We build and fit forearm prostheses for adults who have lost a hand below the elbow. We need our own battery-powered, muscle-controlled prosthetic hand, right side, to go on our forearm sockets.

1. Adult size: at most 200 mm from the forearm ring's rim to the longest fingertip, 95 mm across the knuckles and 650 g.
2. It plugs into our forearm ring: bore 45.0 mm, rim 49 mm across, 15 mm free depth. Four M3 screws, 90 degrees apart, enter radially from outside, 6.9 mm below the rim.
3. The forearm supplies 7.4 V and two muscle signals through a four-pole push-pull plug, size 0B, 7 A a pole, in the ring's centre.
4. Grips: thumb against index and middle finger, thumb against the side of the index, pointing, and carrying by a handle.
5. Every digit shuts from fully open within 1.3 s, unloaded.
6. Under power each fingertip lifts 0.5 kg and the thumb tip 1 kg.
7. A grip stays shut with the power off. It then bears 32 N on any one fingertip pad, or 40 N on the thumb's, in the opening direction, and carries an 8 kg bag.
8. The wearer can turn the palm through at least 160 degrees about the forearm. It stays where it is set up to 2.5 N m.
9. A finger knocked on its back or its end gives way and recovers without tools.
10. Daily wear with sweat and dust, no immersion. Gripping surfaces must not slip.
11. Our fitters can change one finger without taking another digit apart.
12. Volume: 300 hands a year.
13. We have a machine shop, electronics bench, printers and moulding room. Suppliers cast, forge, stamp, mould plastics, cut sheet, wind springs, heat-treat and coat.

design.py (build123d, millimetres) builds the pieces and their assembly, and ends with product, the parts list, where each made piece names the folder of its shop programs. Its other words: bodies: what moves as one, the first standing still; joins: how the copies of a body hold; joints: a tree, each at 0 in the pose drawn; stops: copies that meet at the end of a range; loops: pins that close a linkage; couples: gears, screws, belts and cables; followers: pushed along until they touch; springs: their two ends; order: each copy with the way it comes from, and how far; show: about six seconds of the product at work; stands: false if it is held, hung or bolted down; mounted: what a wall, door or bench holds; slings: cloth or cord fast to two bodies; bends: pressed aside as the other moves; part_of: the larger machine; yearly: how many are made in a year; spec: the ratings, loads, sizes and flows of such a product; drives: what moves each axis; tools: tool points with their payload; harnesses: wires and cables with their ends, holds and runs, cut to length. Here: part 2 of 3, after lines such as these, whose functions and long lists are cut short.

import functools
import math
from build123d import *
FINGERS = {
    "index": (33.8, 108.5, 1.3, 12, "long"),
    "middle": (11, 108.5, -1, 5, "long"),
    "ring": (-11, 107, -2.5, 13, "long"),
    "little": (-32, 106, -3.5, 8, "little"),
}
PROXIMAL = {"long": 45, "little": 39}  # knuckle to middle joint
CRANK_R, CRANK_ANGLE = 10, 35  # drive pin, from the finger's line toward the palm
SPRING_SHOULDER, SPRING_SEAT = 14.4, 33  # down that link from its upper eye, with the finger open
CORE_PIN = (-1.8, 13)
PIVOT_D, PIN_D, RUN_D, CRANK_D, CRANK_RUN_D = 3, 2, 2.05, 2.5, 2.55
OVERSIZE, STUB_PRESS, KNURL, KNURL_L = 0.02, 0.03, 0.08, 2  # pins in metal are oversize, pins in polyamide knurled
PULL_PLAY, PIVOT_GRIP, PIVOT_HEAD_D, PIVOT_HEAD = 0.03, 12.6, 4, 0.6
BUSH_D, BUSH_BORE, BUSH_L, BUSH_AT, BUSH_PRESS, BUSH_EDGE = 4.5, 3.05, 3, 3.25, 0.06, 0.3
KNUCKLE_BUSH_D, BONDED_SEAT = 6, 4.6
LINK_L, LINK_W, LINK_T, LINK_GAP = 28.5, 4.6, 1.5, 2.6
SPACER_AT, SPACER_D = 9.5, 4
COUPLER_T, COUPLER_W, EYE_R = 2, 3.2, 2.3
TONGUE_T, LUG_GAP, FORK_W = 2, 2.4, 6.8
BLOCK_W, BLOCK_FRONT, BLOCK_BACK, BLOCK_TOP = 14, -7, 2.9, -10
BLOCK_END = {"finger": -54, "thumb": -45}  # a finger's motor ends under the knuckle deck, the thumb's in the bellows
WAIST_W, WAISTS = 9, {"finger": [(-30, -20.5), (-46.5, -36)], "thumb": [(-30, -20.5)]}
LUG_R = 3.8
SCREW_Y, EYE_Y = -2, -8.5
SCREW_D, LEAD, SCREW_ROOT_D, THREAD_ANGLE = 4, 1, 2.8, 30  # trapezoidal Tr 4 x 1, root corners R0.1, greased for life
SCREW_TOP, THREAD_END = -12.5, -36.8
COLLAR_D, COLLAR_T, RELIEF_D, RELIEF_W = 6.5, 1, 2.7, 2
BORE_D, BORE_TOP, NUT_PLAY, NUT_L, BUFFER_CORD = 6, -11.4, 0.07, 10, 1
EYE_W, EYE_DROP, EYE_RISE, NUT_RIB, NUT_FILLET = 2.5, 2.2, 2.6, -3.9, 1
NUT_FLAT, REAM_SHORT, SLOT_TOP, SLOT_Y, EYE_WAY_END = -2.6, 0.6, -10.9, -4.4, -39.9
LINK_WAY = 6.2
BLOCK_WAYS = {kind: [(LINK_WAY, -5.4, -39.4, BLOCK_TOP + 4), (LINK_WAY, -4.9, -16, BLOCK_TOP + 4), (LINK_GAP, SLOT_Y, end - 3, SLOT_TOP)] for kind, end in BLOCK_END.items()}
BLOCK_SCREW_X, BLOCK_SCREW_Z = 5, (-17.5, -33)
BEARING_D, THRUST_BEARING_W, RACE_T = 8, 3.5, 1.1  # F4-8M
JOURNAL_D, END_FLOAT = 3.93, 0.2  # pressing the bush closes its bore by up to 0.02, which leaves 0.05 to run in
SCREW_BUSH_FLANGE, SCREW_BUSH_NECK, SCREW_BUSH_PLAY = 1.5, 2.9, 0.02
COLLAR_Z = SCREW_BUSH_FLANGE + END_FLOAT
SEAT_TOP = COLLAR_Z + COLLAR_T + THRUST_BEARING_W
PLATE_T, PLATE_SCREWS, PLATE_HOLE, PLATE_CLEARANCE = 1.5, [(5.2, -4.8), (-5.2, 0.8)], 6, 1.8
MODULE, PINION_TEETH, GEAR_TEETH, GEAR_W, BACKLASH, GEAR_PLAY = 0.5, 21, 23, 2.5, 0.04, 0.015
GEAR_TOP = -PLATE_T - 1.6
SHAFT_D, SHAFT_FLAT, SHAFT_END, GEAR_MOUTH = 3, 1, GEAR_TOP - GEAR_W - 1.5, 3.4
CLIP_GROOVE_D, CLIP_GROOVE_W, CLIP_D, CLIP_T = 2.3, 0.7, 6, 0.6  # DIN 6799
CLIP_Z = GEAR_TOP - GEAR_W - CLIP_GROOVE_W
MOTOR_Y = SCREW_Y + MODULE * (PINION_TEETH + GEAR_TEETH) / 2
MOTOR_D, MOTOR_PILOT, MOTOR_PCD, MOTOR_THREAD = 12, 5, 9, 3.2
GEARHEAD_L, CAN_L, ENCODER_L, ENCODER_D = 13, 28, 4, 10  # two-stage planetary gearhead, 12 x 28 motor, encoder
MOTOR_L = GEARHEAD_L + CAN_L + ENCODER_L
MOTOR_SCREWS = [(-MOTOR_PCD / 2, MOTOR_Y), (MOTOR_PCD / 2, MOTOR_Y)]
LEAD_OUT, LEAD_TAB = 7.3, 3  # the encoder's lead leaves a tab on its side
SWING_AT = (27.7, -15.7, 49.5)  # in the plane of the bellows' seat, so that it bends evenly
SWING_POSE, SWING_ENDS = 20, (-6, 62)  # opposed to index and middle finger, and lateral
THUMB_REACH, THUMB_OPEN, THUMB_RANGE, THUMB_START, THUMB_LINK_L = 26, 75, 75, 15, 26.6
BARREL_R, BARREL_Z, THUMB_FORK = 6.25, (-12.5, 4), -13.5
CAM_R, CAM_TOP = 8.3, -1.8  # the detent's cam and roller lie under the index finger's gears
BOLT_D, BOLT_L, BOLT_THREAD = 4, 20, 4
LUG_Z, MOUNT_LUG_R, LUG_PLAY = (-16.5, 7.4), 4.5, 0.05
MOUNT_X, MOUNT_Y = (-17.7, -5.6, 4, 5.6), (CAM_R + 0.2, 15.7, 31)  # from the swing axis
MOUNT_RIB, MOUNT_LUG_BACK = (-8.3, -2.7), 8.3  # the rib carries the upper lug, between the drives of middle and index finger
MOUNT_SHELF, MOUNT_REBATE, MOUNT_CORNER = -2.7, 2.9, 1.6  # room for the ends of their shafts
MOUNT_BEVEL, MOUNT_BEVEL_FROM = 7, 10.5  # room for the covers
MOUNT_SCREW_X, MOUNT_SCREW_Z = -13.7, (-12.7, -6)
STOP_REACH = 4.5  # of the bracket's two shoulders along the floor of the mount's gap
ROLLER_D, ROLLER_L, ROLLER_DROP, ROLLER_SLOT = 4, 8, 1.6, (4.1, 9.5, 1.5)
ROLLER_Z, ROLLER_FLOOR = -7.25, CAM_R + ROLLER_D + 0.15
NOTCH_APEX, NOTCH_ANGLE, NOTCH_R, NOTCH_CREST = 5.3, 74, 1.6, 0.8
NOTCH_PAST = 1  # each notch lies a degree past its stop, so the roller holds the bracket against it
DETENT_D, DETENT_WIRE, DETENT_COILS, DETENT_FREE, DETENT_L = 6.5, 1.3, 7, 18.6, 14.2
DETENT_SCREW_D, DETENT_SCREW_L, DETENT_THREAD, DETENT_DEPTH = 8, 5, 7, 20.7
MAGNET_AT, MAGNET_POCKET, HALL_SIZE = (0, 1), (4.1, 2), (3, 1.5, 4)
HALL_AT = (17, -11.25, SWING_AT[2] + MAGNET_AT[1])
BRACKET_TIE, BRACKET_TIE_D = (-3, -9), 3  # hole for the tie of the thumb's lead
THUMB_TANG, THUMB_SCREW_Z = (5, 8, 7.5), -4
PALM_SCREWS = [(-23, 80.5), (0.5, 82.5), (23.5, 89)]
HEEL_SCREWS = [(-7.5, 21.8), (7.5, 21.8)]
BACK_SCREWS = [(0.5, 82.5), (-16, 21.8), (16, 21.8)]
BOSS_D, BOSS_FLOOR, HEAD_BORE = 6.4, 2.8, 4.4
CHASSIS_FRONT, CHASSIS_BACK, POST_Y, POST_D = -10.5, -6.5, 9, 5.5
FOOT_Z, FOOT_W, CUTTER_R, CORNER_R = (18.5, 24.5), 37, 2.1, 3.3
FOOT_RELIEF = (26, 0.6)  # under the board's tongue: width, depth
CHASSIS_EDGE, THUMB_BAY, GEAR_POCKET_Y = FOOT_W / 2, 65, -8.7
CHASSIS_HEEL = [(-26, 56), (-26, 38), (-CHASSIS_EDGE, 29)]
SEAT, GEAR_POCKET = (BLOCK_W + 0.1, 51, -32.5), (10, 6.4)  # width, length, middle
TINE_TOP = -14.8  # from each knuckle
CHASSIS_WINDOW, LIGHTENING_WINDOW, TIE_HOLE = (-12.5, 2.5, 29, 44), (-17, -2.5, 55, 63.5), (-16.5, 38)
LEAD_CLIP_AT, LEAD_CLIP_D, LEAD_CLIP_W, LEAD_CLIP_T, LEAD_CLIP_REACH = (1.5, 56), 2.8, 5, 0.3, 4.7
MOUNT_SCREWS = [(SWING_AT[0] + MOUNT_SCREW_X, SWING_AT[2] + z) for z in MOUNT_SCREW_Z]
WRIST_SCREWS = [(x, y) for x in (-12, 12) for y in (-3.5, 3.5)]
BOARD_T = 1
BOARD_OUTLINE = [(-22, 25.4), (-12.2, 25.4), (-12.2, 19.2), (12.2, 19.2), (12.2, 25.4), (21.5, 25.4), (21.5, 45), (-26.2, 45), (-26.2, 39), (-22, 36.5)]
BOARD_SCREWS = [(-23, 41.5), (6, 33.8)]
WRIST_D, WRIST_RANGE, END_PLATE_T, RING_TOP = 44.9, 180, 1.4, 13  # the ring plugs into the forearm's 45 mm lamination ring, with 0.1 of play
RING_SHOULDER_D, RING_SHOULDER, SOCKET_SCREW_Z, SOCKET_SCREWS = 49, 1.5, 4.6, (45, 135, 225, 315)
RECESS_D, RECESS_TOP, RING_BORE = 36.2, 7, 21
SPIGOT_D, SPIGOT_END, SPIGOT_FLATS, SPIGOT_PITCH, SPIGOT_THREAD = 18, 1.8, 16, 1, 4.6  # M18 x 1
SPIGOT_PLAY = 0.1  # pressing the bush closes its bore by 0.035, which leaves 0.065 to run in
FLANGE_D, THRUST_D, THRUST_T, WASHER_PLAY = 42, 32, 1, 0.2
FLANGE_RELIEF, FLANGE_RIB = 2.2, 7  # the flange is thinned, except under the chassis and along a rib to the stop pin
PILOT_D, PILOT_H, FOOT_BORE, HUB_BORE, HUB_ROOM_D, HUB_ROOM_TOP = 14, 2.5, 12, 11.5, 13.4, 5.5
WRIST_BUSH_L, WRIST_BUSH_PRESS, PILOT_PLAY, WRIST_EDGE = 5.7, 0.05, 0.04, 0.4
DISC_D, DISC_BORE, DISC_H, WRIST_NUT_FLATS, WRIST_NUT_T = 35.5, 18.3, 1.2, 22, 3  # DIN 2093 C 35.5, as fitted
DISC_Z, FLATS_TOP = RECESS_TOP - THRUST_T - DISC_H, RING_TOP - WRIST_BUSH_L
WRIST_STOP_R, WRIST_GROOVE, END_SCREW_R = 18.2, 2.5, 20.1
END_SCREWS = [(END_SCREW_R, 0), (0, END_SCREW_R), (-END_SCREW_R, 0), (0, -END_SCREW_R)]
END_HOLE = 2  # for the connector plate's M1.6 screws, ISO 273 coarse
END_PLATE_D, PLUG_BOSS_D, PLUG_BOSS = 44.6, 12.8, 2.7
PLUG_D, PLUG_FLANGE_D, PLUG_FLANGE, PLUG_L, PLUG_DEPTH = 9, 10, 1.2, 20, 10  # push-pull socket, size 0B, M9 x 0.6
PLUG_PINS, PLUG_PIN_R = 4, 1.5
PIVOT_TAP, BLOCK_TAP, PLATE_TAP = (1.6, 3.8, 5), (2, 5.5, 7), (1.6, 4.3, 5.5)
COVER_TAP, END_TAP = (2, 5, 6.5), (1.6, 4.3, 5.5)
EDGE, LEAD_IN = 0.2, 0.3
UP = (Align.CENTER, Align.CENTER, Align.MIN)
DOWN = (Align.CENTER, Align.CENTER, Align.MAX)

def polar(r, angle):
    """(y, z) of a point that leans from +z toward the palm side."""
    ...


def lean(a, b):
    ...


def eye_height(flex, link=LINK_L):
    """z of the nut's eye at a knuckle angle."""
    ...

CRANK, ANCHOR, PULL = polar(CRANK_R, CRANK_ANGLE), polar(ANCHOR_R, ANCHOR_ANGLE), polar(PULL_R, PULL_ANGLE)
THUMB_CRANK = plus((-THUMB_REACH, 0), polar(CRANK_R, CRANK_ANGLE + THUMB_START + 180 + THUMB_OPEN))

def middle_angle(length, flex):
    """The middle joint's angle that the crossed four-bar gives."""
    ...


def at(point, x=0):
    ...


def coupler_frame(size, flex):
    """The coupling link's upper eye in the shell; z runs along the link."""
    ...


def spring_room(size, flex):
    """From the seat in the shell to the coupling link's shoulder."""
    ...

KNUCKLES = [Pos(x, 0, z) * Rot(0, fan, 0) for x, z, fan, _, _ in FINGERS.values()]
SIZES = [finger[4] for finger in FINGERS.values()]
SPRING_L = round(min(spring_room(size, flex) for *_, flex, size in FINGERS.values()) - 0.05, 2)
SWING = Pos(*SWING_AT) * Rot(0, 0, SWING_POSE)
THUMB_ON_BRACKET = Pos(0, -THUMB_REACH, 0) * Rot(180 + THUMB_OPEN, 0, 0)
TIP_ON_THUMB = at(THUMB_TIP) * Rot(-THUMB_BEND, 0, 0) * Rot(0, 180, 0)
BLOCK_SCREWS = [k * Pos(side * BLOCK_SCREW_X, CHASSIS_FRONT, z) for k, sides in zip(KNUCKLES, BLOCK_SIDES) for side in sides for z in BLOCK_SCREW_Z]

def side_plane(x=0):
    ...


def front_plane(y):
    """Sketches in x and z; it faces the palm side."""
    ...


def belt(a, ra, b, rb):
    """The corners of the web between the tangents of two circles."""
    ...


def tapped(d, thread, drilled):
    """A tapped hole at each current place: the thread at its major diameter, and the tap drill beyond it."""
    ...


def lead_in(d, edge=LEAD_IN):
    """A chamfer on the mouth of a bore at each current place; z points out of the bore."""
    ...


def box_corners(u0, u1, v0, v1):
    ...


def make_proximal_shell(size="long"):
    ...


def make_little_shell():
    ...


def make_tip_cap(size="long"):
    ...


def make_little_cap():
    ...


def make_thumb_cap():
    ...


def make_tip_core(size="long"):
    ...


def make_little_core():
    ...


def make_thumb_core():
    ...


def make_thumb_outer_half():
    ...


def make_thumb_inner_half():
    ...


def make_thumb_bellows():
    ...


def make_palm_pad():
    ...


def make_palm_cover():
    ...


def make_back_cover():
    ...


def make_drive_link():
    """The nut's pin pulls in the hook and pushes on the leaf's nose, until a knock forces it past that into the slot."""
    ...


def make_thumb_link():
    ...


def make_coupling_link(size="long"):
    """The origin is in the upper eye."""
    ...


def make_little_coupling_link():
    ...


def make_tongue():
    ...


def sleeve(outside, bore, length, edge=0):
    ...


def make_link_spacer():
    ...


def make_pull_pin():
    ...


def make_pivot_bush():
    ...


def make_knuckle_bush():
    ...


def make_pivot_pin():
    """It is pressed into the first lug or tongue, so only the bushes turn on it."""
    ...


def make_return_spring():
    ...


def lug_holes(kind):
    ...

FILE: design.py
def make_knuckle_block(kind="finger"):
    end = BLOCK_END[kind]
    with BuildPart() as block:
        with BuildSketch(Plane.XY.offset(end)):
            Polygon(*box_corners(-BLOCK_W / 2, BLOCK_W / 2, BLOCK_FRONT, BLOCK_BACK), align=None)
        extrude(amount=BLOCK_TOP - end)
        with BuildSketch(side_plane(WAIST_W / 2), side_plane(-BLOCK_W / 2)):  # waists between the screws
            for waist in WAISTS[kind]:
                Polygon(*box_corners(BLOCK_FRONT, BLOCK_BACK, *waist), align=None)
        extrude(amount=(BLOCK_W - WAIST_W) / 2, mode=Mode.SUBTRACT)
        with BuildSketch(side_plane(LUG_GAP / 2), side_plane(-LUG_GAP / 2 - TONGUE_T)):  # lugs
            Polygon(*box_corners(-LUG_R, BLOCK_BACK, BLOCK_TOP, 0), align=None)
            Circle(LUG_R)
            if kind == "finger":  # ear of the coupling link
                Polygon((0, 0), (BLOCK_BACK, BLOCK_TOP), belt((BLOCK_BACK, BLOCK_TOP), 0, ANCHOR, EYE_R)[2], align=None)
                Polygon(*belt((0, 0), LUG_R, ANCHOR, EYE_R), align=None)
                with Locations(ANCHOR):
                    Circle(EYE_R)
        extrude(amount=TONGUE_T)
        for centre, d in lug_holes(kind):
            with Locations(side_plane()), Locations(centre):
                Hole(d / 2)
            with Locations(*[at(centre, side * (LUG_GAP / 2 + TONGUE_T)) * Rot(0, 90 * side, 0) for side in (-1, 1)]):
                lead_in(d)
        with Locations((0, SCREW_Y, end)):  # guide of the nut, seat of the bearings
            Cylinder(BORE_D / 2, BORE_TOP - end - REAM_SHORT, align=UP, mode=Mode.SUBTRACT)
            Cylinder(BORE_D / 2 - 0.1, BORE_TOP - end, align=UP, mode=Mode.SUBTRACT)
            Cylinder(BEARING_D / 2, SEAT_TOP, align=UP, mode=Mode.SUBTRACT)
        for z, d in ((end, BEARING_D), (end + SEAT_TOP, BORE_D)):
            with Locations(Pos(0, SCREW_Y, z) * Rot(180, 0, 0)):
                lead_in(d)
        for width, floor, low, high in BLOCK_WAYS[kind]:
            with BuildSketch(front_plane(floor)):
                with Locations((0, (high + low) / 2)):
                    SlotOverall(high - low, width, rotation=90)
            extrude(amount=6, mode=Mode.SUBTRACT)
        with Locations(front_plane(BLOCK_FRONT)), Locations(*[(side * BLOCK_SCREW_X, z) for side in (-1, 1) for z in BLOCK_SCREW_Z]):
            tapped(*BLOCK_TAP)
        with Locations(*[Pos(x, y, end) * Rot(180, 0, 0) for x, y in PLATE_SCREWS]):
            tapped(*PLATE_TAP)
    return block.part


def make_thumb_block():
    return make_knuckle_block("thumb")


def make_drive_nut():
    """The origin is on the screw's axis, level with the eye."""
    reach = EYE_Y - SCREW_Y
    with BuildPart() as nut:
        with Locations((0, 0, -EYE_DROP)):
            Cylinder((BORE_D - NUT_PLAY) / 2, NUT_L, align=UP)
        chamfer(nut.edges().filter_by(GeomType.CIRCLE), LEAD_IN)
        split(bisect_by=front_plane(NUT_FLAT), keep=Keep.BOTTOM)
        with BuildSketch(side_plane()) as eye:  # its notch takes the link spacer when the finger folds
            Polygon((reach - EYE_DROP, -EYE_DROP), (0, -EYE_DROP), (0, NUT_L - EYE_DROP), (NUT_RIB, NUT_L - EYE_DROP), (NUT_RIB, EYE_RISE), (reach - EYE_DROP, EYE_RISE), align=None)
            fillet(eye.vertices().sort_by_distance((NUT_RIB, EYE_RISE, 0))[0], NUT_FILLET)
        extrude(amount=EYE_W / 2, both=True)
        Hole(SCREW_D / 2)
        with Locations(side_plane(EYE_W / 2)), Locations((reach, 0)):
            Hole(PIN_D / 2)
            lead_in(PIN_D)
    return nut.part


def gear_seat():
    """The flat that drives a gear, and the DIN 6799 groove under it."""
    with Locations((SHAFT_FLAT + 1, 0, GEAR_TOP)):
        Box(2, SHAFT_D, GEAR_TOP - SHAFT_END + 1, align=DOWN, mode=Mode.SUBTRACT)
    with Locations((0, 0, CLIP_Z)):
        add(sleeve(CLIP_D, CLIP_GROOVE_D, CLIP_GROOVE_W), mode=Mode.SUBTRACT)


def screw_thread(kind):
    """Where a lead screw's thread begins and ends, from the block's end."""
    return SCREW_TOP - BLOCK_END[kind], round(THREAD_END - BLOCK_END[kind], 1)


def make_lead_screw(kind="finger"):
    """The origin is level with the block's end."""
    r, journal, (top, run_out) = SCREW_D / 2, JOURNAL_D / 2, screw_thread(kind)
    with BuildPart() as screw:
        with BuildSketch(Plane.XZ):
            Polygon((0, SHAFT_END), (SHAFT_D / 2 - EDGE, SHAFT_END), (SHAFT_D / 2, SHAFT_END + EDGE), (SHAFT_D / 2, GEAR_TOP),
                    (journal - EDGE, GEAR_TOP), (journal, GEAR_TOP + EDGE), (journal, COLLAR_Z), (COLLAR_D / 2, COLLAR_Z), (COLLAR_D / 2, COLLAR_Z + COLLAR_T),
                    (r, COLLAR_Z + COLLAR_T), (r, run_out - RELIEF_W), (RELIEF_D / 2, run_out - RELIEF_W), (RELIEF_D / 2, run_out), (r, run_out),
                    (r, top - 0.5), (r - 0.5, top), (0, top), align=None)
        revolve(axis=Axis.Z)
        gear_seat()
    return screw.part


def make_thumb_lead_screw():
    return make_lead_screw("thumb")


def make_screw_bush():
    """Its neck is pressed into the motor plate, and its flange pilots that in the block and takes the collar's backward thrust."""
    with BuildPart() as bush:
        Cylinder((BEARING_D - SCREW_BUSH_PLAY) / 2, SCREW_BUSH_FLANGE, align=UP)
        Cylinder((PLATE_HOLE + STUB_PRESS) / 2, SCREW_BUSH_NECK, align=DOWN)
        ends = bush.edges().filter_by(GeomType.CIRCLE).group_by(Axis.Z)
        chamfer(ends[0] + ends[-1], LEAD_IN)
        with Locations((0, 0, SCREW_BUSH_FLANGE)):
            Hole(SCREW_D / 2)
            lead_in(SCREW_D)
    return bush.part


def spur_gear(teeth):
    pitch, pressure = MODULE * teeth / 2, math.radians(20)
    base, root, tip = pitch * math.cos(pressure), pitch - 1.25 * MODULE, pitch + MODULE

    def flank(r, tooth, side):
        roll = math.acos(min(base / r, 1))
        half = (math.pi * MODULE / 2 - BACKLASH) / (2 * pitch) + math.tan(pressure) - pressure - math.tan(roll) + roll
        turn = 2 * math.pi * tooth / teeth + side * half
        return (r * math.cos(turn), r * math.sin(turn))

    with BuildPart() as gear:
        with BuildSketch():
            with BuildLine():
                for k in range(teeth):
                    for side in (-1, 1):
                        ThreePointArc(flank(base, k, side), flank(pitch, k, side), flank(tip, k, side))
                    Line(flank(tip, k, -1), flank(tip, k, 1))
                    Polyline(flank(base, k, 1), flank(root, k, 1), flank(root, k + 1, -1), flank(base, k + 1, -1))
            make_face()
        extrude(amount=GEAR_W, dir=(0, 0, 1))
        with BuildSketch():  # bore with a flat
            Circle(SHAFT_D / 2 + GEAR_PLAY)
            Polygon(*box_corners(SHAFT_FLAT + GEAR_PLAY, SHAFT_D, -SHAFT_D, SHAFT_D), align=None, mode=Mode.SUBTRACT)
        extrude(amount=GEAR_W, mode=Mode.SUBTRACT)
        with Locations(((SHAFT_FLAT - SHAFT_D / 2) / 2, 0, GEAR_W)):
            lead_in(GEAR_MOUTH - 2 * LEAD_IN)
    return gear.part


def make_motor_pinion():
    return spur_gear(PINION_TEETH)


def make_screw_gear():
    return spur_gear(GEAR_TEETH)


def make_motor_plate():
    with BuildPart() as plate:
        with BuildSketch() as outline:
            Polygon(*box_corners(-BLOCK_W / 2, BLOCK_W / 2, BLOCK_FRONT + 0.1, MOTOR_Y + 5), align=None)
            fillet(outline.vertices().group_by(Axis.Y)[-1], 5.5)
            fillet(outline.vertices().group_by(Axis.Y)[0], 1)
        extrude(amount=PLATE_T)
        for y, d in ((SCREW_Y, PLATE_HOLE), (MOTOR_Y, MOTOR_PILOT)):
            with Locations((0, y, PLATE_T)):
                Hole(d / 2)
                lead_in(d)
        with Locations(*PLATE_SCREWS, *MOTOR_SCREWS):
            Hole(PLATE_CLEARANCE / 2)
    return plate.part


def make_gearmotor():
    with BuildPart() as motor:
        Cylinder(MOTOR_D / 2, GEARHEAD_L + CAN_L, align=UP)
        chamfer(motor.edges().filter_by(GeomType.CIRCLE), 0.3)
        Cylinder(ENCODER_D / 2, MOTOR_L, align=UP)
        fillet(motor.edges().group_by(Axis.Z)[-1], 0.4)
        with BuildSketch(Plane.XY.offset(GEARHEAD_L)):  # seam of the gearhead
            Circle(MOTOR_D)
            Circle(MOTOR_D / 2 - 0.2, mode=Mode.SUBTRACT)
        extrude(amount=-0.3, mode=Mode.SUBTRACT)
        Cylinder(MOTOR_PILOT / 2 - 0.01, 1, align=DOWN)
        with Locations((0.9 - LEAD_OUT, 0, MOTOR_L - 0.5)):
            Box(4, LEAD_TAB, LEAD_TAB, align=DOWN)
        with Locations((0, 0, 4)):
            Cylinder(SHAFT_D / 2 + 0.02, 6, align=DOWN, mode=Mode.SUBTRACT)
        with GridLocations(MOTOR_PCD, 0, 2, 1):
            Cylinder(0.8, MOTOR_THREAD, align=UP, mode=Mode.SUBTRACT)
    return motor.part


def make_motor_shaft():
    with BuildPart() as shaft:
        with Locations((0, 0, 4)):
            Cylinder(SHAFT_D / 2, 4 - SHAFT_END, align=DOWN)
        chamfer(shaft.edges().group_by(Axis.Z)[0], 0.2)
        gear_seat()
    return shaft.part


# ================================================================ thumb swing
def about_swing(r, angle):
    """(x, y) in the bracket of the point that lies behind the swing axis at a swing angle."""
    return (r * math.sin(math.radians(angle)), r * math.cos(math.radians(angle)))


STOP_R, STOP_ANGLE = math.hypot(STOP_REACH, MOUNT_Y[0]), math.degrees(math.atan2(STOP_REACH, MOUNT_Y[0]))
STOP_CORNERS = about_swing(STOP_R, SWING_ENDS[0] - STOP_ANGLE), about_swing(STOP_R, SWING_ENDS[1] + STOP_ANGLE)


def make_thumb_bracket():
    pivot, heel = (-THUMB_REACH, 0), (-BARREL_R, BARREL_Z[0] + 4.5)
    mouth = BARREL_R * math.tan(math.radians(NOTCH_ANGLE / 2))
    with BuildSketch() as notch:
        Polygon((0, NOTCH_APEX), (mouth, NOTCH_APEX + BARREL_R), (-mouth, NOTCH_APEX + BARREL_R), align=None)
        fillet(notch.vertices().sort_by(Axis.Y)[0], NOTCH_R)
    with BuildPart() as bracket:
        with BuildSketch(side_plane()) as outline:  # arm
            Polygon(*box_corners(-BARREL_R, 0, *BARREL_Z), align=None)
            Polygon(pivot, heel, (-BARREL_R, BARREL_Z[1]), (THUMB_CRANK[0], BARREL_Z[1]), align=None)
            for centre, radius in ((heel, 4.5), (THUMB_CRANK, 2.8)):
                Polygon(*belt(pivot, 4.2, centre, radius), align=None)
                with Locations(centre):
                    Circle(radius)
            with Locations(pivot):
                Circle(4.2)
            fillet(outline.vertices().sort_by_distance((THUMB_CRANK[0] + 2.8, BARREL_Z[1], 0))[0], CUTTER_R)
        extrude(amount=BARREL_R, both=True)
        with BuildSketch(), Locations((0, THUMB_FORK - 15)):  # fork
            RectangleRounded(FORK_W, 30, CUTTER_R)
        extrude(amount=14, both=True, mode=Mode.SUBTRACT)
        with Locations((0, 0, BARREL_Z[0])):
            Cylinder(BARREL_R, BARREL_Z[1] - BARREL_Z[0], align=UP)
        with BuildSketch(Plane.XY.offset(BARREL_Z[0])) as cam:
            Circle(CAM_R)
            Polygon((0, 0), *[about_swing(2 * CAM_R, end) for end in SWING_ENDS[::-1]], align=None, mode=Mode.INTERSECT)
            Polygon((0, 0), (BARREL_R, -BARREL_R), STOP_CORNERS[1], about_swing(MOUNT_Y[0], SWING_ENDS[1]), align=None)  # stop shoulders
            Polygon((0, 0), about_swing(MOUNT_Y[0], SWING_ENDS[0]), STOP_CORNERS[0], (-BARREL_R, 0), align=None)
            for angle in (SWING_ENDS[0] - NOTCH_PAST, SWING_ENDS[1] + NOTCH_PAST):
                add(notch.sketch, rotation=-angle, mode=Mode.SUBTRACT)
            fillet(cam.vertices().sort_by_distance((*about_swing(CAM_R, sum(SWING_ENDS) / 2), 0))[:2], NOTCH_CREST)
        extrude(amount=CAM_TOP - BARREL_Z[0])
        with Locations((0, 0, BARREL_Z[1])):
            Hole(BOLT_D / 2)
            lead_in(BOLT_D)
        with Locations(BRACKET_TIE):
            Hole(BRACKET_TIE_D / 2)
        with Locations(side_plane()):
            with Locations(pivot):
                Hole(BONDED_SEAT / 2)
            with Locations(THUMB_CRANK):
                Hole(CRANK_D / 2)
        with Locations(side_plane(-BARREL_R)), Locations(MAGNET_AT):
            Cylinder(MAGNET_POCKET[0] / 2, MAGNET_POCKET[1], align=UP, mode=Mode.SUBTRACT)
    return bracket.part


def make_thumb_mount():
    """The origin is on the swing axis; x, y and z lie as in the hand."""
    seat, edge = CHASSIS_BACK - SWING_AT[1], CHASSIS_EDGE - SWING_AT[0]
    with BuildPart() as mount:
        with BuildSketch(Plane.XY.offset(LUG_Z[0])) as outline:
            Polygon((MOUNT_X[0], seat), (edge, seat), (edge, 4), (-3, -MOUNT_LUG_R), (MOUNT_X[2], -MOUNT_LUG_R), (MOUNT_X[3], MOUNT_Y[0]),
                    (MOUNT_X[3], MOUNT_Y[2]), (MOUNT_X[1], MOUNT_Y[2]), (MOUNT_X[1], MOUNT_Y[1]), (MOUNT_X[0], MOUNT_Y[1]), align=None)
            fillet(outline.vertices().filter_by_position(Axis.Y, -9, 5), 4)
            fillet(outline.vertices().sort_by_distance((MOUNT_X[1], MOUNT_Y[1], 0))[0], CORNER_R)
        extrude(amount=LUG_Z[1] - LUG_Z[0])
        with BuildSketch(Plane.XY.offset(CAM_TOP)) as room:  # room of the two drives, either side of the rib
            Polygon(*box_corners(-20, 10, MOUNT_LUG_BACK, MOUNT_Y[2]), align=None)
            Polygon(*box_corners(*MOUNT_RIB, 0, MOUNT_Y[1]), align=None, mode=Mode.SUBTRACT)
            fillet(room.vertices().sort_by_distance((MOUNT_RIB[1], MOUNT_LUG_BACK, 0))[0], MOUNT_CORNER)
        extrude(amount=LUG_Z[1] - CAM_TOP, mode=Mode.SUBTRACT)
        with BuildSketch(Plane.XY.offset(MOUNT_SHELF)):
            Polygon(*box_corners(-20, MOUNT_RIB[0], -9, MOUNT_Y[2]), align=None)
            with Locations((MOUNT_REBATE + 5, MOUNT_LUG_BACK + 15)):
                RectangleRounded(10, 30, MOUNT_CORNER)
        extrude(amount=LUG_Z[1] - MOUNT_SHELF, mode=Mode.SUBTRACT)
        with BuildSketch(side_plane(edge)):  # gap for the barrel
            Polygon(*box_corners(-9, MOUNT_Y[0], BARREL_Z[0] - LUG_PLAY, BARREL_Z[1] + LUG_PLAY), align=None)
        extrude(amount=16, mode=Mode.SUBTRACT)
        with BuildSketch(front_plane(MOUNT_BEVEL_FROM)), Locations((MOUNT_X[3], LUG_Z[0])):  # bevel
            RegularPolygon(MOUNT_BEVEL, 4)
        extrude(amount=-MOUNT_Y[2], mode=Mode.SUBTRACT)
        with BuildSketch(front_plane(ROLLER_FLOOR)):  # guide of the detent's roller
            with Locations((0, ROLLER_Z)):
                RectangleRounded(*ROLLER_SLOT)
        extrude(amount=ROLLER_FLOOR, mode=Mode.SUBTRACT)
        with Locations((0, 0, LUG_Z[1])):
            Cylinder(BOLT_D / 2, LUG_Z[1], align=DOWN, mode=Mode.SUBTRACT)
            lead_in(BOLT_D)
        Cylinder(1.5, -LUG_Z[0], align=DOWN, mode=Mode.SUBTRACT)
        with Locations(Pos(0, MOUNT_Y[2], ROLLER_Z) * Rot(-90, 0, 0)):
            tapped(DETENT_SCREW_D, DETENT_THREAD, DETENT_DEPTH)
        with Locations(front_plane(0)), Locations(*[(MOUNT_SCREW_X, z) for z in MOUNT_SCREW_Z]):
            Hole(1.5)
    return mount.part


def make_detent_spring():
    return sleeve(DETENT_D, DETENT_D - 2 * DETENT_WIRE, DETENT_L)


# ================================================================ chassis and board
def in_palm(knuckle, x, z):
    point = (knuckle * Pos(x, 0, z)).position
    return (point.X, point.Z)

def make_chassis():
    index, middle, ring, little = KNUCKLES
    half, foot = LINK_WAY / 2, FOOT_W / 2
    with BuildPart() as chassis:
        with BuildSketch(front_plane(CHASSIS_BACK)) as plate:
            Polygon((-foot, FOOT_Z[0]), (foot, FOOT_Z[0]), (foot, THUMB_BAY), (in_palm(index, -half, -40)[0], THUMB_BAY + 3), in_palm(index, -half, TINE_TOP),
                    in_palm(middle, 0, TINE_TOP), in_palm(ring, -BLOCK_W / 2, TINE_TOP), in_palm(little, half, TINE_TOP), *CHASSIS_HEEL, align=None)
            fillet(plate.vertices().filter_by_position(Axis.Y, FOOT_Z[1], 80), CORNER_R)
            for knuckle, finger in ((middle, "middle"), (ring, "ring")):  # ways of the drive links
                with Locations(in_palm(knuckle, 0, EYE_WAY_END + 15)):
                    SlotOverall(30, LINK_WAY, rotation=90 - FINGERS[finger][2], mode=Mode.SUBTRACT)
            for x0, x1, z0, z1 in (CHASSIS_WINDOW, LIGHTENING_WINDOW):
                with Locations(((x0 + x1) / 2, (z0 + z1) / 2)):
                    RectangleRounded(x1 - x0, z1 - z0, 4, mode=Mode.SUBTRACT)
        extrude(amount=CHASSIS_BACK - CHASSIS_FRONT)
        for knuckle in KNUCKLES:
            with BuildSketch(Plane(knuckle * front_plane(BLOCK_FRONT).location)):  # seat that locates the block
                with Locations((0, SEAT[2])):
                    RectangleRounded(*SEAT[:2], CORNER_R)
            extrude(amount=-1, mode=Mode.SUBTRACT)
            with BuildSketch(Plane(knuckle * front_plane(GEAR_POCKET_Y).location)):  # pocket of the screw's gear
                with Locations((0, BLOCK_END["finger"] + GEAR_TOP - GEAR_W / 2)):
                    SlotOverall(*GEAR_POCKET)
            extrude(amount=-3, mode=Mode.SUBTRACT)
        with BuildSketch(front_plane(CHASSIS_BACK)):  # foot and posts
            Polygon(*box_corners(-foot, foot, *FOOT_Z), align=None)
            with Locations(BACK_SCREWS[0], *BOARD_SCREWS):
                Circle(POST_D / 2)
        extrude(amount=CHASSIS_BACK - POST_Y)
        with Locations((0, POST_Y, FOOT_Z[0])):
            Box(FOOT_RELIEF[0], 2 * FOOT_RELIEF[1], FOOT_Z[1] - FOOT_Z[0], align=UP, mode=Mode.SUBTRACT)
        with Locations(Pos(0, 0, FOOT_Z[0]) * Rot(180, 0, 0)):
            Cylinder(PILOT_D / 2, PILOT_H + 0.5, align=DOWN, mode=Mode.SUBTRACT)
            lead_in(PILOT_D)
        with Locations((0, 0, FOOT_Z[1])):
            Cylinder(FOOT_BORE / 2, 10, align=DOWN, mode=Mode.SUBTRACT)
            with Locations(*WRIST_SCREWS):
                Cylinder(1.6, 10, align=DOWN, mode=Mode.SUBTRACT)
        with Locations(*[Pos(x, POST_Y, z) * Rot(-90, 0, 0) for x, z in BACK_SCREWS + BOARD_SCREWS]):
            tapped(*COVER_TAP)
        with Locations(front_plane(CHASSIS_FRONT)):
            with Locations(*PALM_SCREWS, *HEEL_SCREWS):
                tapped(*COVER_TAP)
            with Locations(TIE_HOLE, *MOUNT_SCREWS):
                Hole(1.6, 5)
            with Locations(LEAD_CLIP_AT):
                Hole(1.5, 5)
            with Locations(*[(screw.position.X, screw.position.Z) for screw in BLOCK_SCREWS]):
                Hole(1.1, 5)
    return chassis.part


def make_controller_board():
    """Its x is the hand's -x, its y the hand's z."""
    with BuildPart() as board:
        with BuildSketch() as outline:
            Polygon(*[(-x, z) for x, z in BOARD_OUTLINE[::-1]], align=None)
            fillet(outline.vertices(), 1.5)
        extrude(amount=BOARD_T)
        with Locations(*[(-x, z) for x, z in BOARD_SCREWS]):
            Hole(1.1)
    return board.part


# ================================================================ wrist
def make_wrist_ring():
    with BuildPart() as ring:
        with Locations((0, 0, END_PLATE_T)):
            Cylinder(WRIST_D / 2, RING_TOP - END_PLATE_T, align=UP)
            Cylinder(RECESS_D / 2, RECESS_TOP - END_PLATE_T, align=UP, mode=Mode.SUBTRACT)
        with Locations((0, 0, RING_TOP)):
            Cylinder(RING_SHOULDER_D / 2, RING_SHOULDER, align=DOWN)
        Hole(RING_BORE / 2)
        ends = ring.edges().filter_by(GeomType.CIRCLE).group_by(Axis.Z)
        chamfer(ends[0] + ends[-1], WRIST_EDGE)
        with BuildSketch(Plane.XY.offset(RING_TOP)):  # groove of the stop pin
            SlotArc(Edge.make_three_point_arc(*[about_swing(WRIST_STOP_R, k * (WRIST_RANGE / 2 - 0.6)) for k in (-1, 0, 1)]), 3.4)
        extrude(amount=-WRIST_GROOVE, mode=Mode.SUBTRACT)
        with Locations(*[Rot(0, 0, angle) * Pos(WRIST_D / 2, 0, SOCKET_SCREW_Z) * Rot(0, 90, 0) for angle in SOCKET_SCREWS]):  # M3, for the lamination ring's screws
            Cylinder(1.5, 6, align=DOWN, mode=Mode.SUBTRACT)
        with Locations(*[Pos(x, y, END_PLATE_T) * Rot(180, 0, 0) for x, y in END_SCREWS]):
            tapped(*END_TAP)
    return ring.part


def make_wrist_hub():
    flange = RING_TOP + THRUST_T
    with BuildPart() as hub:
        for diameter, low, high in ((SPIGOT_D - SPIGOT_PLAY, SPIGOT_END, flange), (FLANGE_D, flange, FOOT_Z[0]), (PILOT_D - PILOT_PLAY, FOOT_Z[0], FOOT_Z[0] + PILOT_H)):
            with Locations((0, 0, low)):
                Cylinder(diameter / 2, high - low, align=UP)
        ends = hub.edges().filter_by(GeomType.CIRCLE).group_by(Axis.Z)
        chamfer(ends[0] + ends[-1] + hub.edges().filter_by(GeomType.CIRCLE).group_by(SortBy.RADIUS)[-1], WRIST_EDGE)
        Hole(HUB_BORE / 2)
        Cylinder(HUB_ROOM_D / 2, HUB_ROOM_TOP, align=UP, mode=Mode.SUBTRACT)
        with Locations((0, 0, FLATS_TOP)), GridLocations(SPIGOT_FLATS + 4, 0, 2, 1):  # flats that turn the friction washer
            Box(4, SPIGOT_D, FLATS_TOP, align=DOWN, mode=Mode.SUBTRACT)
        with BuildSketch(Plane.XY.offset(FOOT_Z[0])) as relief:
            Polygon(*box_corners(FLANGE_RIB / 2, FLANGE_D, POST_Y, FLANGE_D), align=None)
            fillet(relief.vertices(), CORNER_R)
            mirror(about=Plane.YZ)
            Polygon(*box_corners(-FLANGE_D, FLANGE_D, -FLANGE_D, CHASSIS_FRONT), align=None)
        extrude(amount=-FLANGE_RELIEF, mode=Mode.SUBTRACT)
        with Locations(*[(x, y, flange) for x, y in WRIST_SCREWS]):
            Cylinder(1.5, 5, align=UP, mode=Mode.SUBTRACT)
        with Locations((0, WRIST_STOP_R)):
            Hole(1.5)
    return hub.part


def make_wrist_bush():
    with BuildPart() as bush:
        with Locations((0, 0, RING_TOP)):
            Cylinder(THRUST_D / 2, THRUST_T, align=UP)
            Cylinder((RING_BORE + WRIST_BUSH_PRESS) / 2, WRIST_BUSH_L, align=DOWN)
        chamfer(bush.edges().group_by(Axis.Z)[0], WRIST_EDGE)
        Hole(SPIGOT_D / 2)
        chamfer(bush.edges().group_by(Axis.Z)[-1].sort_by(SortBy.RADIUS)[0], WRIST_EDGE)
    return bush.part


def make_friction_washer():
    with BuildPart() as washer:
        with BuildSketch():
            Circle(DISC_D / 2)
        extrude(amount=THRUST_T)
        with BuildSketch():  # bore with two flats
            Circle((SPIGOT_D + WASHER_PLAY) / 2)
            Rectangle(SPIGOT_FLATS + WASHER_PLAY, DISC_D, mode=Mode.INTERSECT)
        extrude(amount=THRUST_T, mode=Mode.SUBTRACT)
    return washer.part


def make_connector_plate():
    with BuildPart() as plate:
        Cylinder(END_PLATE_D / 2, END_PLATE_T, align=UP)
        chamfer(plate.edges().group_by(Axis.Z)[0], LEAD_IN)
        Cylinder(PLUG_BOSS_D / 2, PLUG_BOSS, align=UP)
        with Locations(Rot(180, 0, 0)):
            CounterBoreHole(PLUG_D / 2 + 0.1, PLUG_FLANGE_D / 2 + 0.2, PLUG_FLANGE)
        with Locations(*[Pos(x, y) * Rot(180, 0, 0) for x, y in END_SCREWS]):
            CounterSinkHole(END_HOLE / 2, 1.6, counter_sink_angle=90)
    return plate.part


# ================================================================ standard parts
def make_screw(d, length, head_d, head, kind="pan"):
    """The origin is in the face that bears on the work; the shank points to -z."""
    with BuildPart() as screw:
        Cylinder(d / 2, length, align=DOWN)
        chamfer(screw.edges().group_by(Axis.Z)[0], 0.12 * d)
        if kind == "countersunk":
            Cone(d / 2, head_d / 2, (head_d - d) / 2, align=DOWN)
        elif kind != "set":
            Cylinder(head_d / 2, head, align=UP)
            fillet(screw.edges().group_by(Axis.Z)[-1], {"pan": 0.55, "button": 0.8, "cap": 0.1}[kind] * head)
        with BuildSketch(Plane.XY.offset(head)):
            if kind == "pan":
                Rectangle(d, d / 4)
                Rectangle(d / 4, d)
            else:
                RegularPolygon({"set": 0.25, "cap": 0.42}.get(kind, 0.33) * d, 6, major_radius=False)
        extrude(amount=-0.4 * d, mode=Mode.SUBTRACT)
    return screw.part


def make_insert():
    with BuildPart() as insert:
        Cylinder(1.5, 4, align=DOWN)
        Hole(1)
    return insert.part


def make_dowel(length, d=PIN_D):
    return sleeve(d + OVERSIZE, 0, length, d / 10)


def make_knurled_pin(length, d):
    with BuildPart() as pin:
        Cylinder(d / 2, length, align=UP)
        chamfer(pin.edges().filter_by(GeomType.CIRCLE), d / 10)
        with Locations((0, 0, length - 0.4)):
            Cylinder((d + KNURL) / 2, KNURL_L, align=DOWN)
    return pin.part


def make_swing_bolt():
    """Precision shoulder screw, 4 mm with an M3 thread."""
    with BuildPart() as bolt:
        Cylinder(3, 3, align=UP)
        Cylinder(BOLT_D / 2 - 0.015, BOLT_L, align=DOWN)
        Cylinder(1.5, BOLT_L + BOLT_THREAD, align=DOWN)
        ends = bolt.edges().filter_by(GeomType.CIRCLE).group_by(Axis.Z)
        chamfer(ends[0] + ends[-1], 0.3)
        with BuildSketch(Plane.XY.offset(3)):
            RegularPolygon(1, 6, major_radius=False)
        extrude(amount=-2, mode=Mode.SUBTRACT)
    return bolt.part


def make_gear_clip():
    with BuildPart() as clip:
        with BuildSketch():
            Circle(CLIP_D / 2)
            Circle(CLIP_GROOVE_D / 2, mode=Mode.SUBTRACT)
            Polygon((0, -0.9), (CLIP_D / 2, -1.1), (CLIP_D / 2, 1.1), (0, 0.9), align=None, mode=Mode.SUBTRACT)
        extrude(amount=CLIP_T)
    return clip.part


def make_home_buffer():
    with BuildPart() as buffer:
        Torus((BORE_D - BUFFER_CORD) / 2, BUFFER_CORD / 2)
    return buffer.part


def make_wrist_socket():
    with BuildPart() as socket:
        Cylinder(PLUG_FLANGE_D / 2, PLUG_FLANGE, align=UP)
        Cylinder(PLUG_D / 2, PLUG_L, align=UP)
        Cylinder(3.5, PLUG_DEPTH, align=UP, mode=Mode.SUBTRACT)
        with Locations((0, 3.5, 0)):  # keyway
            Box(1, 1, PLUG_DEPTH / 2, align=UP, mode=Mode.SUBTRACT)
        with PolarLocations(PLUG_PIN_R, PLUG_PINS):
            Cylinder(0.35, PLUG_DEPTH + 3, align=UP, mode=Mode.SUBTRACT)
    return socket.part


def make_thin_nut(d, flats, height):
    with BuildPart() as nut:
        with BuildSketch():
            RegularPolygon(flats / 2, 6, major_radius=False)
            Circle(d / 2, mode=Mode.SUBTRACT)
        extrude(amount=height)
    return nut.part


def make_lead_clip():
    """A P-clip; the origin is under the middle of its screw hole."""
    r = LEAD_CLIP_D / 2 + LEAD_CLIP_T
    with BuildPart() as clip:
        with BuildSketch(side_plane()):
            Polygon(*box_corners(-LEAD_CLIP_W / 2 - 0.3, LEAD_CLIP_REACH, 0, 2 * LEAD_CLIP_T), align=None)
            with Locations((LEAD_CLIP_REACH, r)):
                Circle(r)
                Circle(LEAD_CLIP_D / 2, mode=Mode.SUBTRACT)
        extrude(amount=LEAD_CLIP_W / 2, both=True)
        fillet(clip.edges().filter_by(Axis.Z).group_by(Axis.Y)[0], 2)
        Hole(1.6)
    return clip.part


def make_hall_switch():
    with BuildPart() as switch:
        Box(*HALL_SIZE)
    return switch.part


# ================================================================ places: index, middle, ring, little, thumb
FLEX = [finger[3] for finger in FINGERS.values()] + [THUMB_START]
BLOCKS = KNUCKLES + [SWING * THUMB_ON_BRACKET]
THUMB = BLOCKS[4]
CRANKS = [block * Rot(flex, 0, 0) for block, flex in zip(BLOCKS, FLEX)]
SHELLS = CRANKS[:4]
TIPS = [shell * Pos(0, 0, PROXIMAL[size]) * Rot(middle_angle(PROXIMAL[size], flex), 0, 0) for shell, size, flex in zip(SHELLS, SIZES, FLEX)]
COUPLERS = [shell * coupler_frame(size, flex) for shell, size, flex in zip(SHELLS, SIZES, FLEX)]
EYE_HEIGHTS = [eye_height(flex) for flex in FLEX[:4]] + [eye_height(THUMB_START, THUMB_LINK_L)]
EYES = [block * Pos(0, EYE_Y, z) for block, z in zip(BLOCKS, EYE_HEIGHTS)]
LINKS = [block * at(pin := polar(CRANK_R, CRANK_ANGLE + flex)) * Rot(lean((EYE_Y, z), pin), 0, 0) for block, flex, z in zip(BLOCKS, FLEX, EYE_HEIGHTS)]
ENDS = [block * Pos(0, 0, BLOCK_END["thumb" if block is THUMB else "finger"]) for block in BLOCKS]
MOTOR_AXES, SCREW_AXES = ([end * Pos(0, y, 0) for end in ENDS] for y in (MOTOR_Y, SCREW_Y))
MOTORS = [axis * Rot(0, 0, 180 if k == 3 else 0) for k, axis in enumerate(MOTOR_AXES)]
PIVOTS = SHELLS + TIPS + [CRANKS[4]]
MOUNT = Pos(*SWING_AT)
BOARD = Plane((0, POST_Y, 0), x_dir=(-1, 0, 0), z_dir=(0, 1, 0)).location
ROLLER = MOUNT * Pos(0, CAM_R + ROLLER_D / 2, ROLLER_Z)
DETENT = ROLLER * Pos(0, ROLLER_D / 2, 0) * Rot(-90, 0, 0)
FROM_FRONT, FROM_BACK, FROM_BELOW = Rot(90, 0, 0), Rot(-90, 0, 0), Rot(180, 0, 0)
LEAD_CLIP = Pos(LEAD_CLIP_AT[0], CHASSIS_FRONT, LEAD_CLIP_AT[1]) * FROM_FRONT


def across(x):
    """Lays a piece's x and y into a finger's y and z, starting at x."""
    return side_plane(x).location


if __name__ == "__main__":
    block, nut, lead_screw, plate = make_knuckle_block(), make_drive_nut(), make_lead_screw(), make_motor_plate()
    motor, shaft, pinion, gear = make_gearmotor(), make_motor_shaft(), make_motor_pinion(), make_screw_gear()
    link, spacer, coupler, tongue = make_drive_link(), make_link_spacer(), make_coupling_link(), make_tongue()
    shell, core, cap, bush, pivot = make_proximal_shell(), make_tip_core(), make_tip_cap(), make_pivot_bush(), make_pivot_pin()
    screw_bush, gear_clip, buffer, pull_pin, thumb_link = make_screw_bush(), make_gear_clip(), make_home_buffer(), make_pull_pin(), make_thumb_link()
    housing_race, shaft_race = sleeve(BEARING_D, 4.2, RACE_T, 0.15), sleeve(BEARING_D - 0.2, SCREW_D, THRUST_BEARING_W - RACE_T, 0.15)
    pin_5, pin_6, pin_8 = (make_dowel(length) for length in (5, 6, 8))
    crank_pin, short_crank_pin = make_knurled_pin(14, CRANK_D), make_knurled_pin(12, CRANK_D)
    knuckle_bush, wafer_screw = make_knuckle_bush(), make_screw(1.6, 3, 4, 0.6)
    m16_4, m16_5 = make_screw(1.6, 4, 3.2, 1.3), make_screw(1.6, 5, 3.2, 1.3)
    m2_4, m2_6, m2_cap = make_screw(2, 4, 4, 1.6), make_screw(2, 6, 4, 1.6), make_screw(2, 8, 3.8, 2, "cap")
    m3_cap, m3_button, m16_sunk = make_screw(3, 10, 5.5, 3, "cap"), make_screw(3, 10, 5.7, 1.65, "button"), make_screw(1.6, 5, 3.2, 0, "countersunk")
    spring = make_return_spring()
    assembly = Compound(children=[
        Pos() * make_wrist_ring(),  # Wrist ring-1
        Pos() * make_wrist_bush(),  # Wrist bush-1
        Pos() * make_wrist_hub(),  # Wrist hub-1
        Pos(0, 0, RECESS_TOP - THRUST_T) * make_friction_washer(),  # Friction washer-1
        Pos(0, 0, DISC_Z) * sleeve(DISC_D, DISC_BORE, DISC_H),  # Disc spring-1
        Pos(0, 0, DISC_Z - WRIST_NUT_T) * make_thin_nut(SPIGOT_D, WRIST_NUT_FLATS, WRIST_NUT_T),  # Wrist nut-1
        Pos(0, WRIST_STOP_R, RING_TOP - 2) * make_dowel(6, 3),  # Wrist stop pin-1
        Pos() * make_connector_plate(),  # Connector plate-1
        Pos() * make_wrist_socket(),  # Wrist socket-1
        Pos(0, 0, PLUG_BOSS) * make_thin_nut(PLUG_D, 11, 2),  # Socket nut-1
        *[Pos(x, y, 0) * FROM_BELOW * m16_sunk for x, y in END_SCREWS],  # Connector plate screw
        Pos() * make_chassis(),  # Chassis-1
        *[Pos(x, y, FOOT_Z[1]) * m3_cap for x, y in WRIST_SCREWS],  # Wrist screw
        *[place * block for place in KNUCKLES],  # Knuckle block
        THUMB * make_thumb_block(),  # Thumb block-1
        *[eye * Pos(0, SCREW_Y - EYE_Y, 0) * nut for eye in EYES],  # Drive nut
        *[axis * lead_screw for axis in SCREW_AXES[:4]],  # Lead screw
        SCREW_AXES[4] * make_thumb_lead_screw(),  # Thumb lead screw-1
        *[place * Pos(0, SCREW_Y, BORE_TOP - BUFFER_CORD / 2) * buffer for place in BLOCKS],  # Home buffer
        *[axis * screw_bush for axis in SCREW_AXES],  # Screw bush
        *[axis * Pos(0, 0, SEAT_TOP - RACE_T) * housing_race for axis in SCREW_AXES],  # Thrust housing race
        *[axis * Pos(0, 0, SEAT_TOP - THRUST_BEARING_W) * shaft_race for axis in SCREW_AXES],  # Thrust shaft race
        *[place * Pos(0, 0, -PLATE_T) * plate for place in ENDS],  # Motor plate
        *[place * Pos(x, y, -PLATE_T) * FROM_BELOW * m16_5 for place in ENDS for x, y in PLATE_SCREWS],  # Plate screw
        *[place * Pos(x, y, -PLATE_T) * FROM_BELOW * m16_4 for place in ENDS for x, y in MOTOR_SCREWS],  # Motor screw
        *[place * motor for place in MOTORS[:4]],  # Finger gearmotor
        *[axis * shaft for axis in MOTOR_AXES[:4]],  # Finger motor shaft
        MOTORS[4] * motor,  # Thumb gearmotor-1
        MOTOR_AXES[4] * shaft,  # Thumb motor shaft-1
        *[axis * Pos(0, 0, GEAR_TOP - GEAR_W) * pinion for axis in MOTOR_AXES],  # Motor pinion
        *[axis * Pos(0, 0, GEAR_TOP - GEAR_W) * gear for axis in SCREW_AXES],  # Screw gear
        *[place * Pos(0, y, CLIP_Z) * gear_clip for place in ENDS for y in (SCREW_Y, MOTOR_Y)],  # Gear clip
        *[place * across(x) * link for place in LINKS[:4] for x in (-LINK_GAP / 2 - LINK_T, LINK_GAP / 2)],  # Drive link
        *[LINKS[4] * across(x) * thumb_link for x in (-LINK_GAP / 2 - LINK_T, LINK_GAP / 2)],  # Thumb link
        *[place * Pos(0, 0, -SPACER_AT) * across(0) * spacer for place in LINKS],  # Link spacer
        *[eye * across(-2.5) * pin_5 for eye in EYES],  # Eye pin
        *[place * at(CRANK) * across(-7) * crank_pin for place in CRANKS[:3]],  # Crank pin
        *[place * at(CRANK) * across(-6) * short_crank_pin for place in CRANKS[3:]],  # Short crank pin
        *[place * shell for place in SHELLS[:3]],  # Proximal shell
        SHELLS[3] * make_little_shell(),  # Little shell-1
        *[place * across(x) * knuckle_bush for place in SHELLS for x in (-BUSH_AT - BUSH_L, BUSH_AT)],  # Knuckle bush
        *[place * across(x) * bush for place in PIVOTS[4:] for x in (-BUSH_AT - BUSH_L, BUSH_AT)],  # Pivot bush
        *[place * across(-PIVOT_GRIP / 2) * pivot for place in PIVOTS],  # Pivot pin
        *[place * across(PIVOT_GRIP / 2) * wafer_screw for place in PIVOTS],  # Pivot screw
        *[place * across(-COUPLER_T / 2) * coupler for place in COUPLERS[:3]],  # Coupling link
        COUPLERS[3] * across(-COUPLER_T / 2) * make_little_coupling_link(),  # Little coupling link-1
        *[place * at(ANCHOR) * across(-3) * pin_6 for place in KNUCKLES],  # Anchor pin
        *[tip * across(x) * tongue for tip in TIPS for x in (-LUG_GAP / 2 - TONGUE_T, LUG_GAP / 2)],  # Tongue
        *[tip * at(PULL) * across(0) * pull_pin for tip in TIPS],  # Pull pin
        *[place * Pos(0, 0, -SPRING_SHOULDER - (spring_room(size, flex) + SPRING_L) / 2) * spring for place, size, flex in zip(COUPLERS, SIZES, FLEX)],  # Return spring
        *[tip * core for tip in TIPS[:3]],  # Tip core
        TIPS[3] * make_little_core(),  # Little core-1
        *[tip * at(CORE_PIN) * across(-4) * pin_8 for tip in TIPS],  # Core pin
        *[tip * cap for tip in TIPS[:3]],  # Tip cap
        TIPS[3] * make_little_cap(),  # Little cap-1
        MOUNT * make_thumb_mount(),  # Thumb mount-1
        LEAD_CLIP * make_lead_clip(),  # Lead clip-1
        LEAD_CLIP * Pos(0, 0, 2 * LEAD_CLIP_T) * make_screw(3, 5, 5.7, 1.65, "button"),  # Clip screw-1
        *[Pos(x, CHASSIS_FRONT, z) * FROM_FRONT * m3_button for x, z in MOUNT_SCREWS],  # Mount screw
        SWING * make_thumb_bracket(),  # Thumb bracket-1
        MOUNT * Pos(0, 0, BARREL_Z[0] - LUG_PLAY + BOLT_L) * make_swing_bolt(),  # Swing bolt-1
        ROLLER * Pos(0, 0, -ROLLER_L / 2) * sleeve(ROLLER_D, 0, ROLLER_L, 0.4),  # Detent roller-1
        DETENT * make_detent_spring(),  # Detent spring-1
        DETENT * Pos(0, 0, DETENT_L + DETENT_SCREW_L) * make_screw(DETENT_SCREW_D, DETENT_SCREW_L, 0, 0, "set"),  # Detent screw-1
        SWING * at(MAGNET_AT) * across(-BARREL_R) * sleeve(4, 0, 2, 0.15),  # Swing magnet-1
        Pos(*HALL_AT) * make_hall_switch(),  # Hall switch-1
        THUMB * make_thumb_outer_half(),  # Thumb outer half-1
        THUMB * make_thumb_inner_half(),  # Thumb inner half-1
        *[THUMB * Pos(side * BLOCK_SCREW_X, BLOCK_FRONT - 1.5, z) * FROM_FRONT * m2_6 for side in (-1, 1) for z in BLOCK_SCREW_Z],  # Thumb housing screw
        THUMB * TIP_ON_THUMB * make_thumb_core(),  # Thumb core-1
        THUMB * TIP_ON_THUMB * Pos(0, 0, THUMB_SCREW_Z) * Rot(0, 0, 180) * across(-THUMB_TANG[0] / 2 - 0.05) * make_insert(),  # Thumb insert-1
        THUMB * TIP_ON_THUMB * Pos(0, 0, THUMB_SCREW_Z) * Rot(0, 0, 180) * across(5.5) * make_screw(2, 12, 4, 1.6),  # Thumb tip screw-1
        THUMB * TIP_ON_THUMB * make_thumb_cap(),  # Thumb cap-1
        SWING * make_thumb_bellows(),  # Thumb bellows-1
        BOARD * make_controller_board(),  # Controller board-1
        *[Pos(x, POST_Y + BOARD_T, z) * FROM_BACK * m2_4 for x, z in BOARD_SCREWS],  # Board screw
        Pos() * make_palm_cover(),  # Palm cover-1
        *[Pos(x, CHASSIS_FRONT - BOSS_FLOOR, z) * FROM_FRONT * m2_6 for x, z in PALM_SCREWS + HEEL_SCREWS],  # Palm screw
        Pos() * make_palm_pad(),  # Palm pad-1
        Pos() * make_back_cover(),  # Back cover-1
        *[Pos(x, POST_Y + BOSS_FLOOR, z) * FROM_BACK * m2_6 for x, z in BACK_SCREWS],  # Back screw
        *[place * FROM_FRONT * m2_cap for place in BLOCK_SCREWS],  # Block screw
    ])


# ================================================================ product
DIGITS = [*FINGERS, "thumb"]
BLACK, RUBBER, STEEL = "#161618 gloss paint", "#202022 rubber", "stainless steel"
PIN_STEEL = {"finish": "steel", "material": "bearing steel 100Cr6"}


def point(place, x=0, y=0, z=0):
    return [round(v, 4) for v in (place * Pos(x, y, z)).position]


def way(place, x=0, y=0, z=0):
    return [round(v, 6) for v in (place * Pos(x, y, z)).position - place.position]


def one(piece, k):
    return f"{piece}-{k + 1}"


def pair(piece, k):
    return [one(piece, 2 * k), one(piece, 2 * k + 1)]


def many(piece, count):
    return [one(piece, k) for k in range(count)]


def sized(piece, little, k):
    return f"{little}-1" if k == 3 else one(piece, k)


def motor_of(k):
    return ["Thumb gearmotor-1", "Thumb motor shaft-1"] if k == 4 else [one("Finger gearmotor", k), one("Finger motor shaft", k)]


def put(copies, source=None, travel=20, **more):
    return {"put": [copies] if isinstance(copies, str) else copies, **({"from": source, "travel": travel} if source else {}), **more}


def thread(d, pitch, start, end, male=False):
    return {"male": male, "d": d, "pitch": pitch, "from": list(start), "to": list(end)}


def made(name, material, finish, **more):
    return {name: {"folder": name.lower().replace(" ", "_"), "material": material, "finish": finish, **more}}


def gearmotor(digit, ratio):
    name = f"coreless DC gear motor 12 x {MOTOR_L}, 7.4 V 4 W, with {ratio}:1 planetary gearhead, grooved D-shaft and 2-channel magnetic encoder"
    holes = [thread(1.6, 0.35, (x, 0, 0), (x, 0, MOTOR_THREAD)) for x, _ in MOTOR_SCREWS]
    return {f"{digit} gearmotor": {"bought": name, "finish": STEEL, "material": "steel", "grams": 23, "threads": holes},
            f"{digit} motor shaft": {"bought": name, "finish": STEEL, "material": "steel", "grams": 0.5}}


bodies = {
    "wrist": ["Wrist ring-1", "Wrist bush-1", "Connector plate-1", "Wrist socket-1", "Socket nut-1", *many("Connector plate screw", len(END_SCREWS))],
    "palm": ["Chassis-1", "Wrist hub-1", "Friction washer-1", "Disc spring-1", "Wrist nut-1", "Wrist stop pin-1", *many("Wrist screw", 4), *many("Block screw", 12),
             "Thumb mount-1", *many("Mount screw", 2), "Lead clip-1", "Clip screw-1", "Swing bolt-1", "Detent spring-1", "Detent screw-1", "Hall switch-1", "Thumb bellows-1",
             "Controller board-1", *many("Board screw", len(BOARD_SCREWS)), "Palm cover-1", *many("Palm screw", 5), "Palm pad-1", "Back cover-1", *many("Back screw", 3)],
    "detent roller": ["Detent roller-1"],
    "thumb base": ["Thumb bracket-1", *pair("Pivot bush", 4), "Short crank pin-2", "Swing magnet-1"],
    "thumb": ["Thumb outer half-1", "Thumb inner half-1", *many("Thumb housing screw", 4), "Thumb core-1", "Thumb insert-1", "Thumb tip screw-1", "Thumb cap-1"],
}
joins = [["Wrist bush-1", "Wrist ring-1", "press"], ["Wrist stop pin-1", "Wrist hub-1", "press"],
         ["Swing magnet-1", "Thumb bracket-1", "glue"], ["Hall switch-1", "Chassis-1", "glue"], ["Thumb insert-1", "Thumb inner half-1", "press"],
         ["Thumb cap-1", "Thumb core-1", "snap"], ["Palm pad-1", "Palm cover-1", "snap"], ["Thumb bellows-1", "Palm cover-1", "snap"],
         *[["Thumb bellows-1", f"Thumb {side} half-1", "snap"] for side in ("outer", "inner")],
         ["Short crank pin-2", "Thumb bracket-1", "press"], *[[copy, "Thumb bracket-1", "glue"] for copy in pair("Pivot bush", 4)]]
SWING_LIMITS = [end - SWING_POSE for end in SWING_ENDS]
joints = [
    # The nut sets the disc spring to 830 N on two greased bronze faces: the wrist slips at about 3 N m, and stays flat on its flange to 13 N m.
    {"name": "wrist", "type": "hinge", "on": "wrist", "moves": "palm", "at": [0, 0, RING_TOP], "axis": [0, 0, 1], "range": [-WRIST_RANGE / 2, WRIST_RANGE / 2],
     "holds_by": ["Friction washer-1", "Wrist ring-1"]},
    # The spring seats the roller with 87 N: a detent of 1.02 N m at each end by the notch's shape, and about 1.5 with friction, which the other hand pushes over.
    {"name": "thumb swing", "type": "hinge", "on": "palm", "moves": "thumb base", "at": list(SWING_AT), "axis": [0, 0, 1], "range": SWING_LIMITS,
     "holds_by": ["Detent roller-1", "Thumb bracket-1"]},
    {"name": "detent", "type": "slide", "on": "palm", "moves": "detent roller", "at": point(ROLLER), "axis": [0, 1, 0], "range": [-ROLLER_DROP, 0]},
    {"name": "thumb", "type": "hinge", "on": "thumb base", "moves": "thumb", "at": point(THUMB), "axis": way(THUMB, x=-1), "range": [0, THUMB_RANGE]},
]
stops = [*[{"joint": "wrist", "at": side * WRIST_RANGE / 2, "between": ["Wrist stop pin-1", "Wrist ring-1"]} for side in (-1, 1)],
         *[{"joint": "thumb swing", "at": end, "between": ["Thumb bracket-1", "Thumb mount-1"]} for end in SWING_LIMITS]]
springs = [{"copy": "Detent spring-1", "from": ["palm", point(DETENT, z=DETENT_L)], "to": ["detent roller", point(DETENT)]}]
loops, couples, order = [], [], []
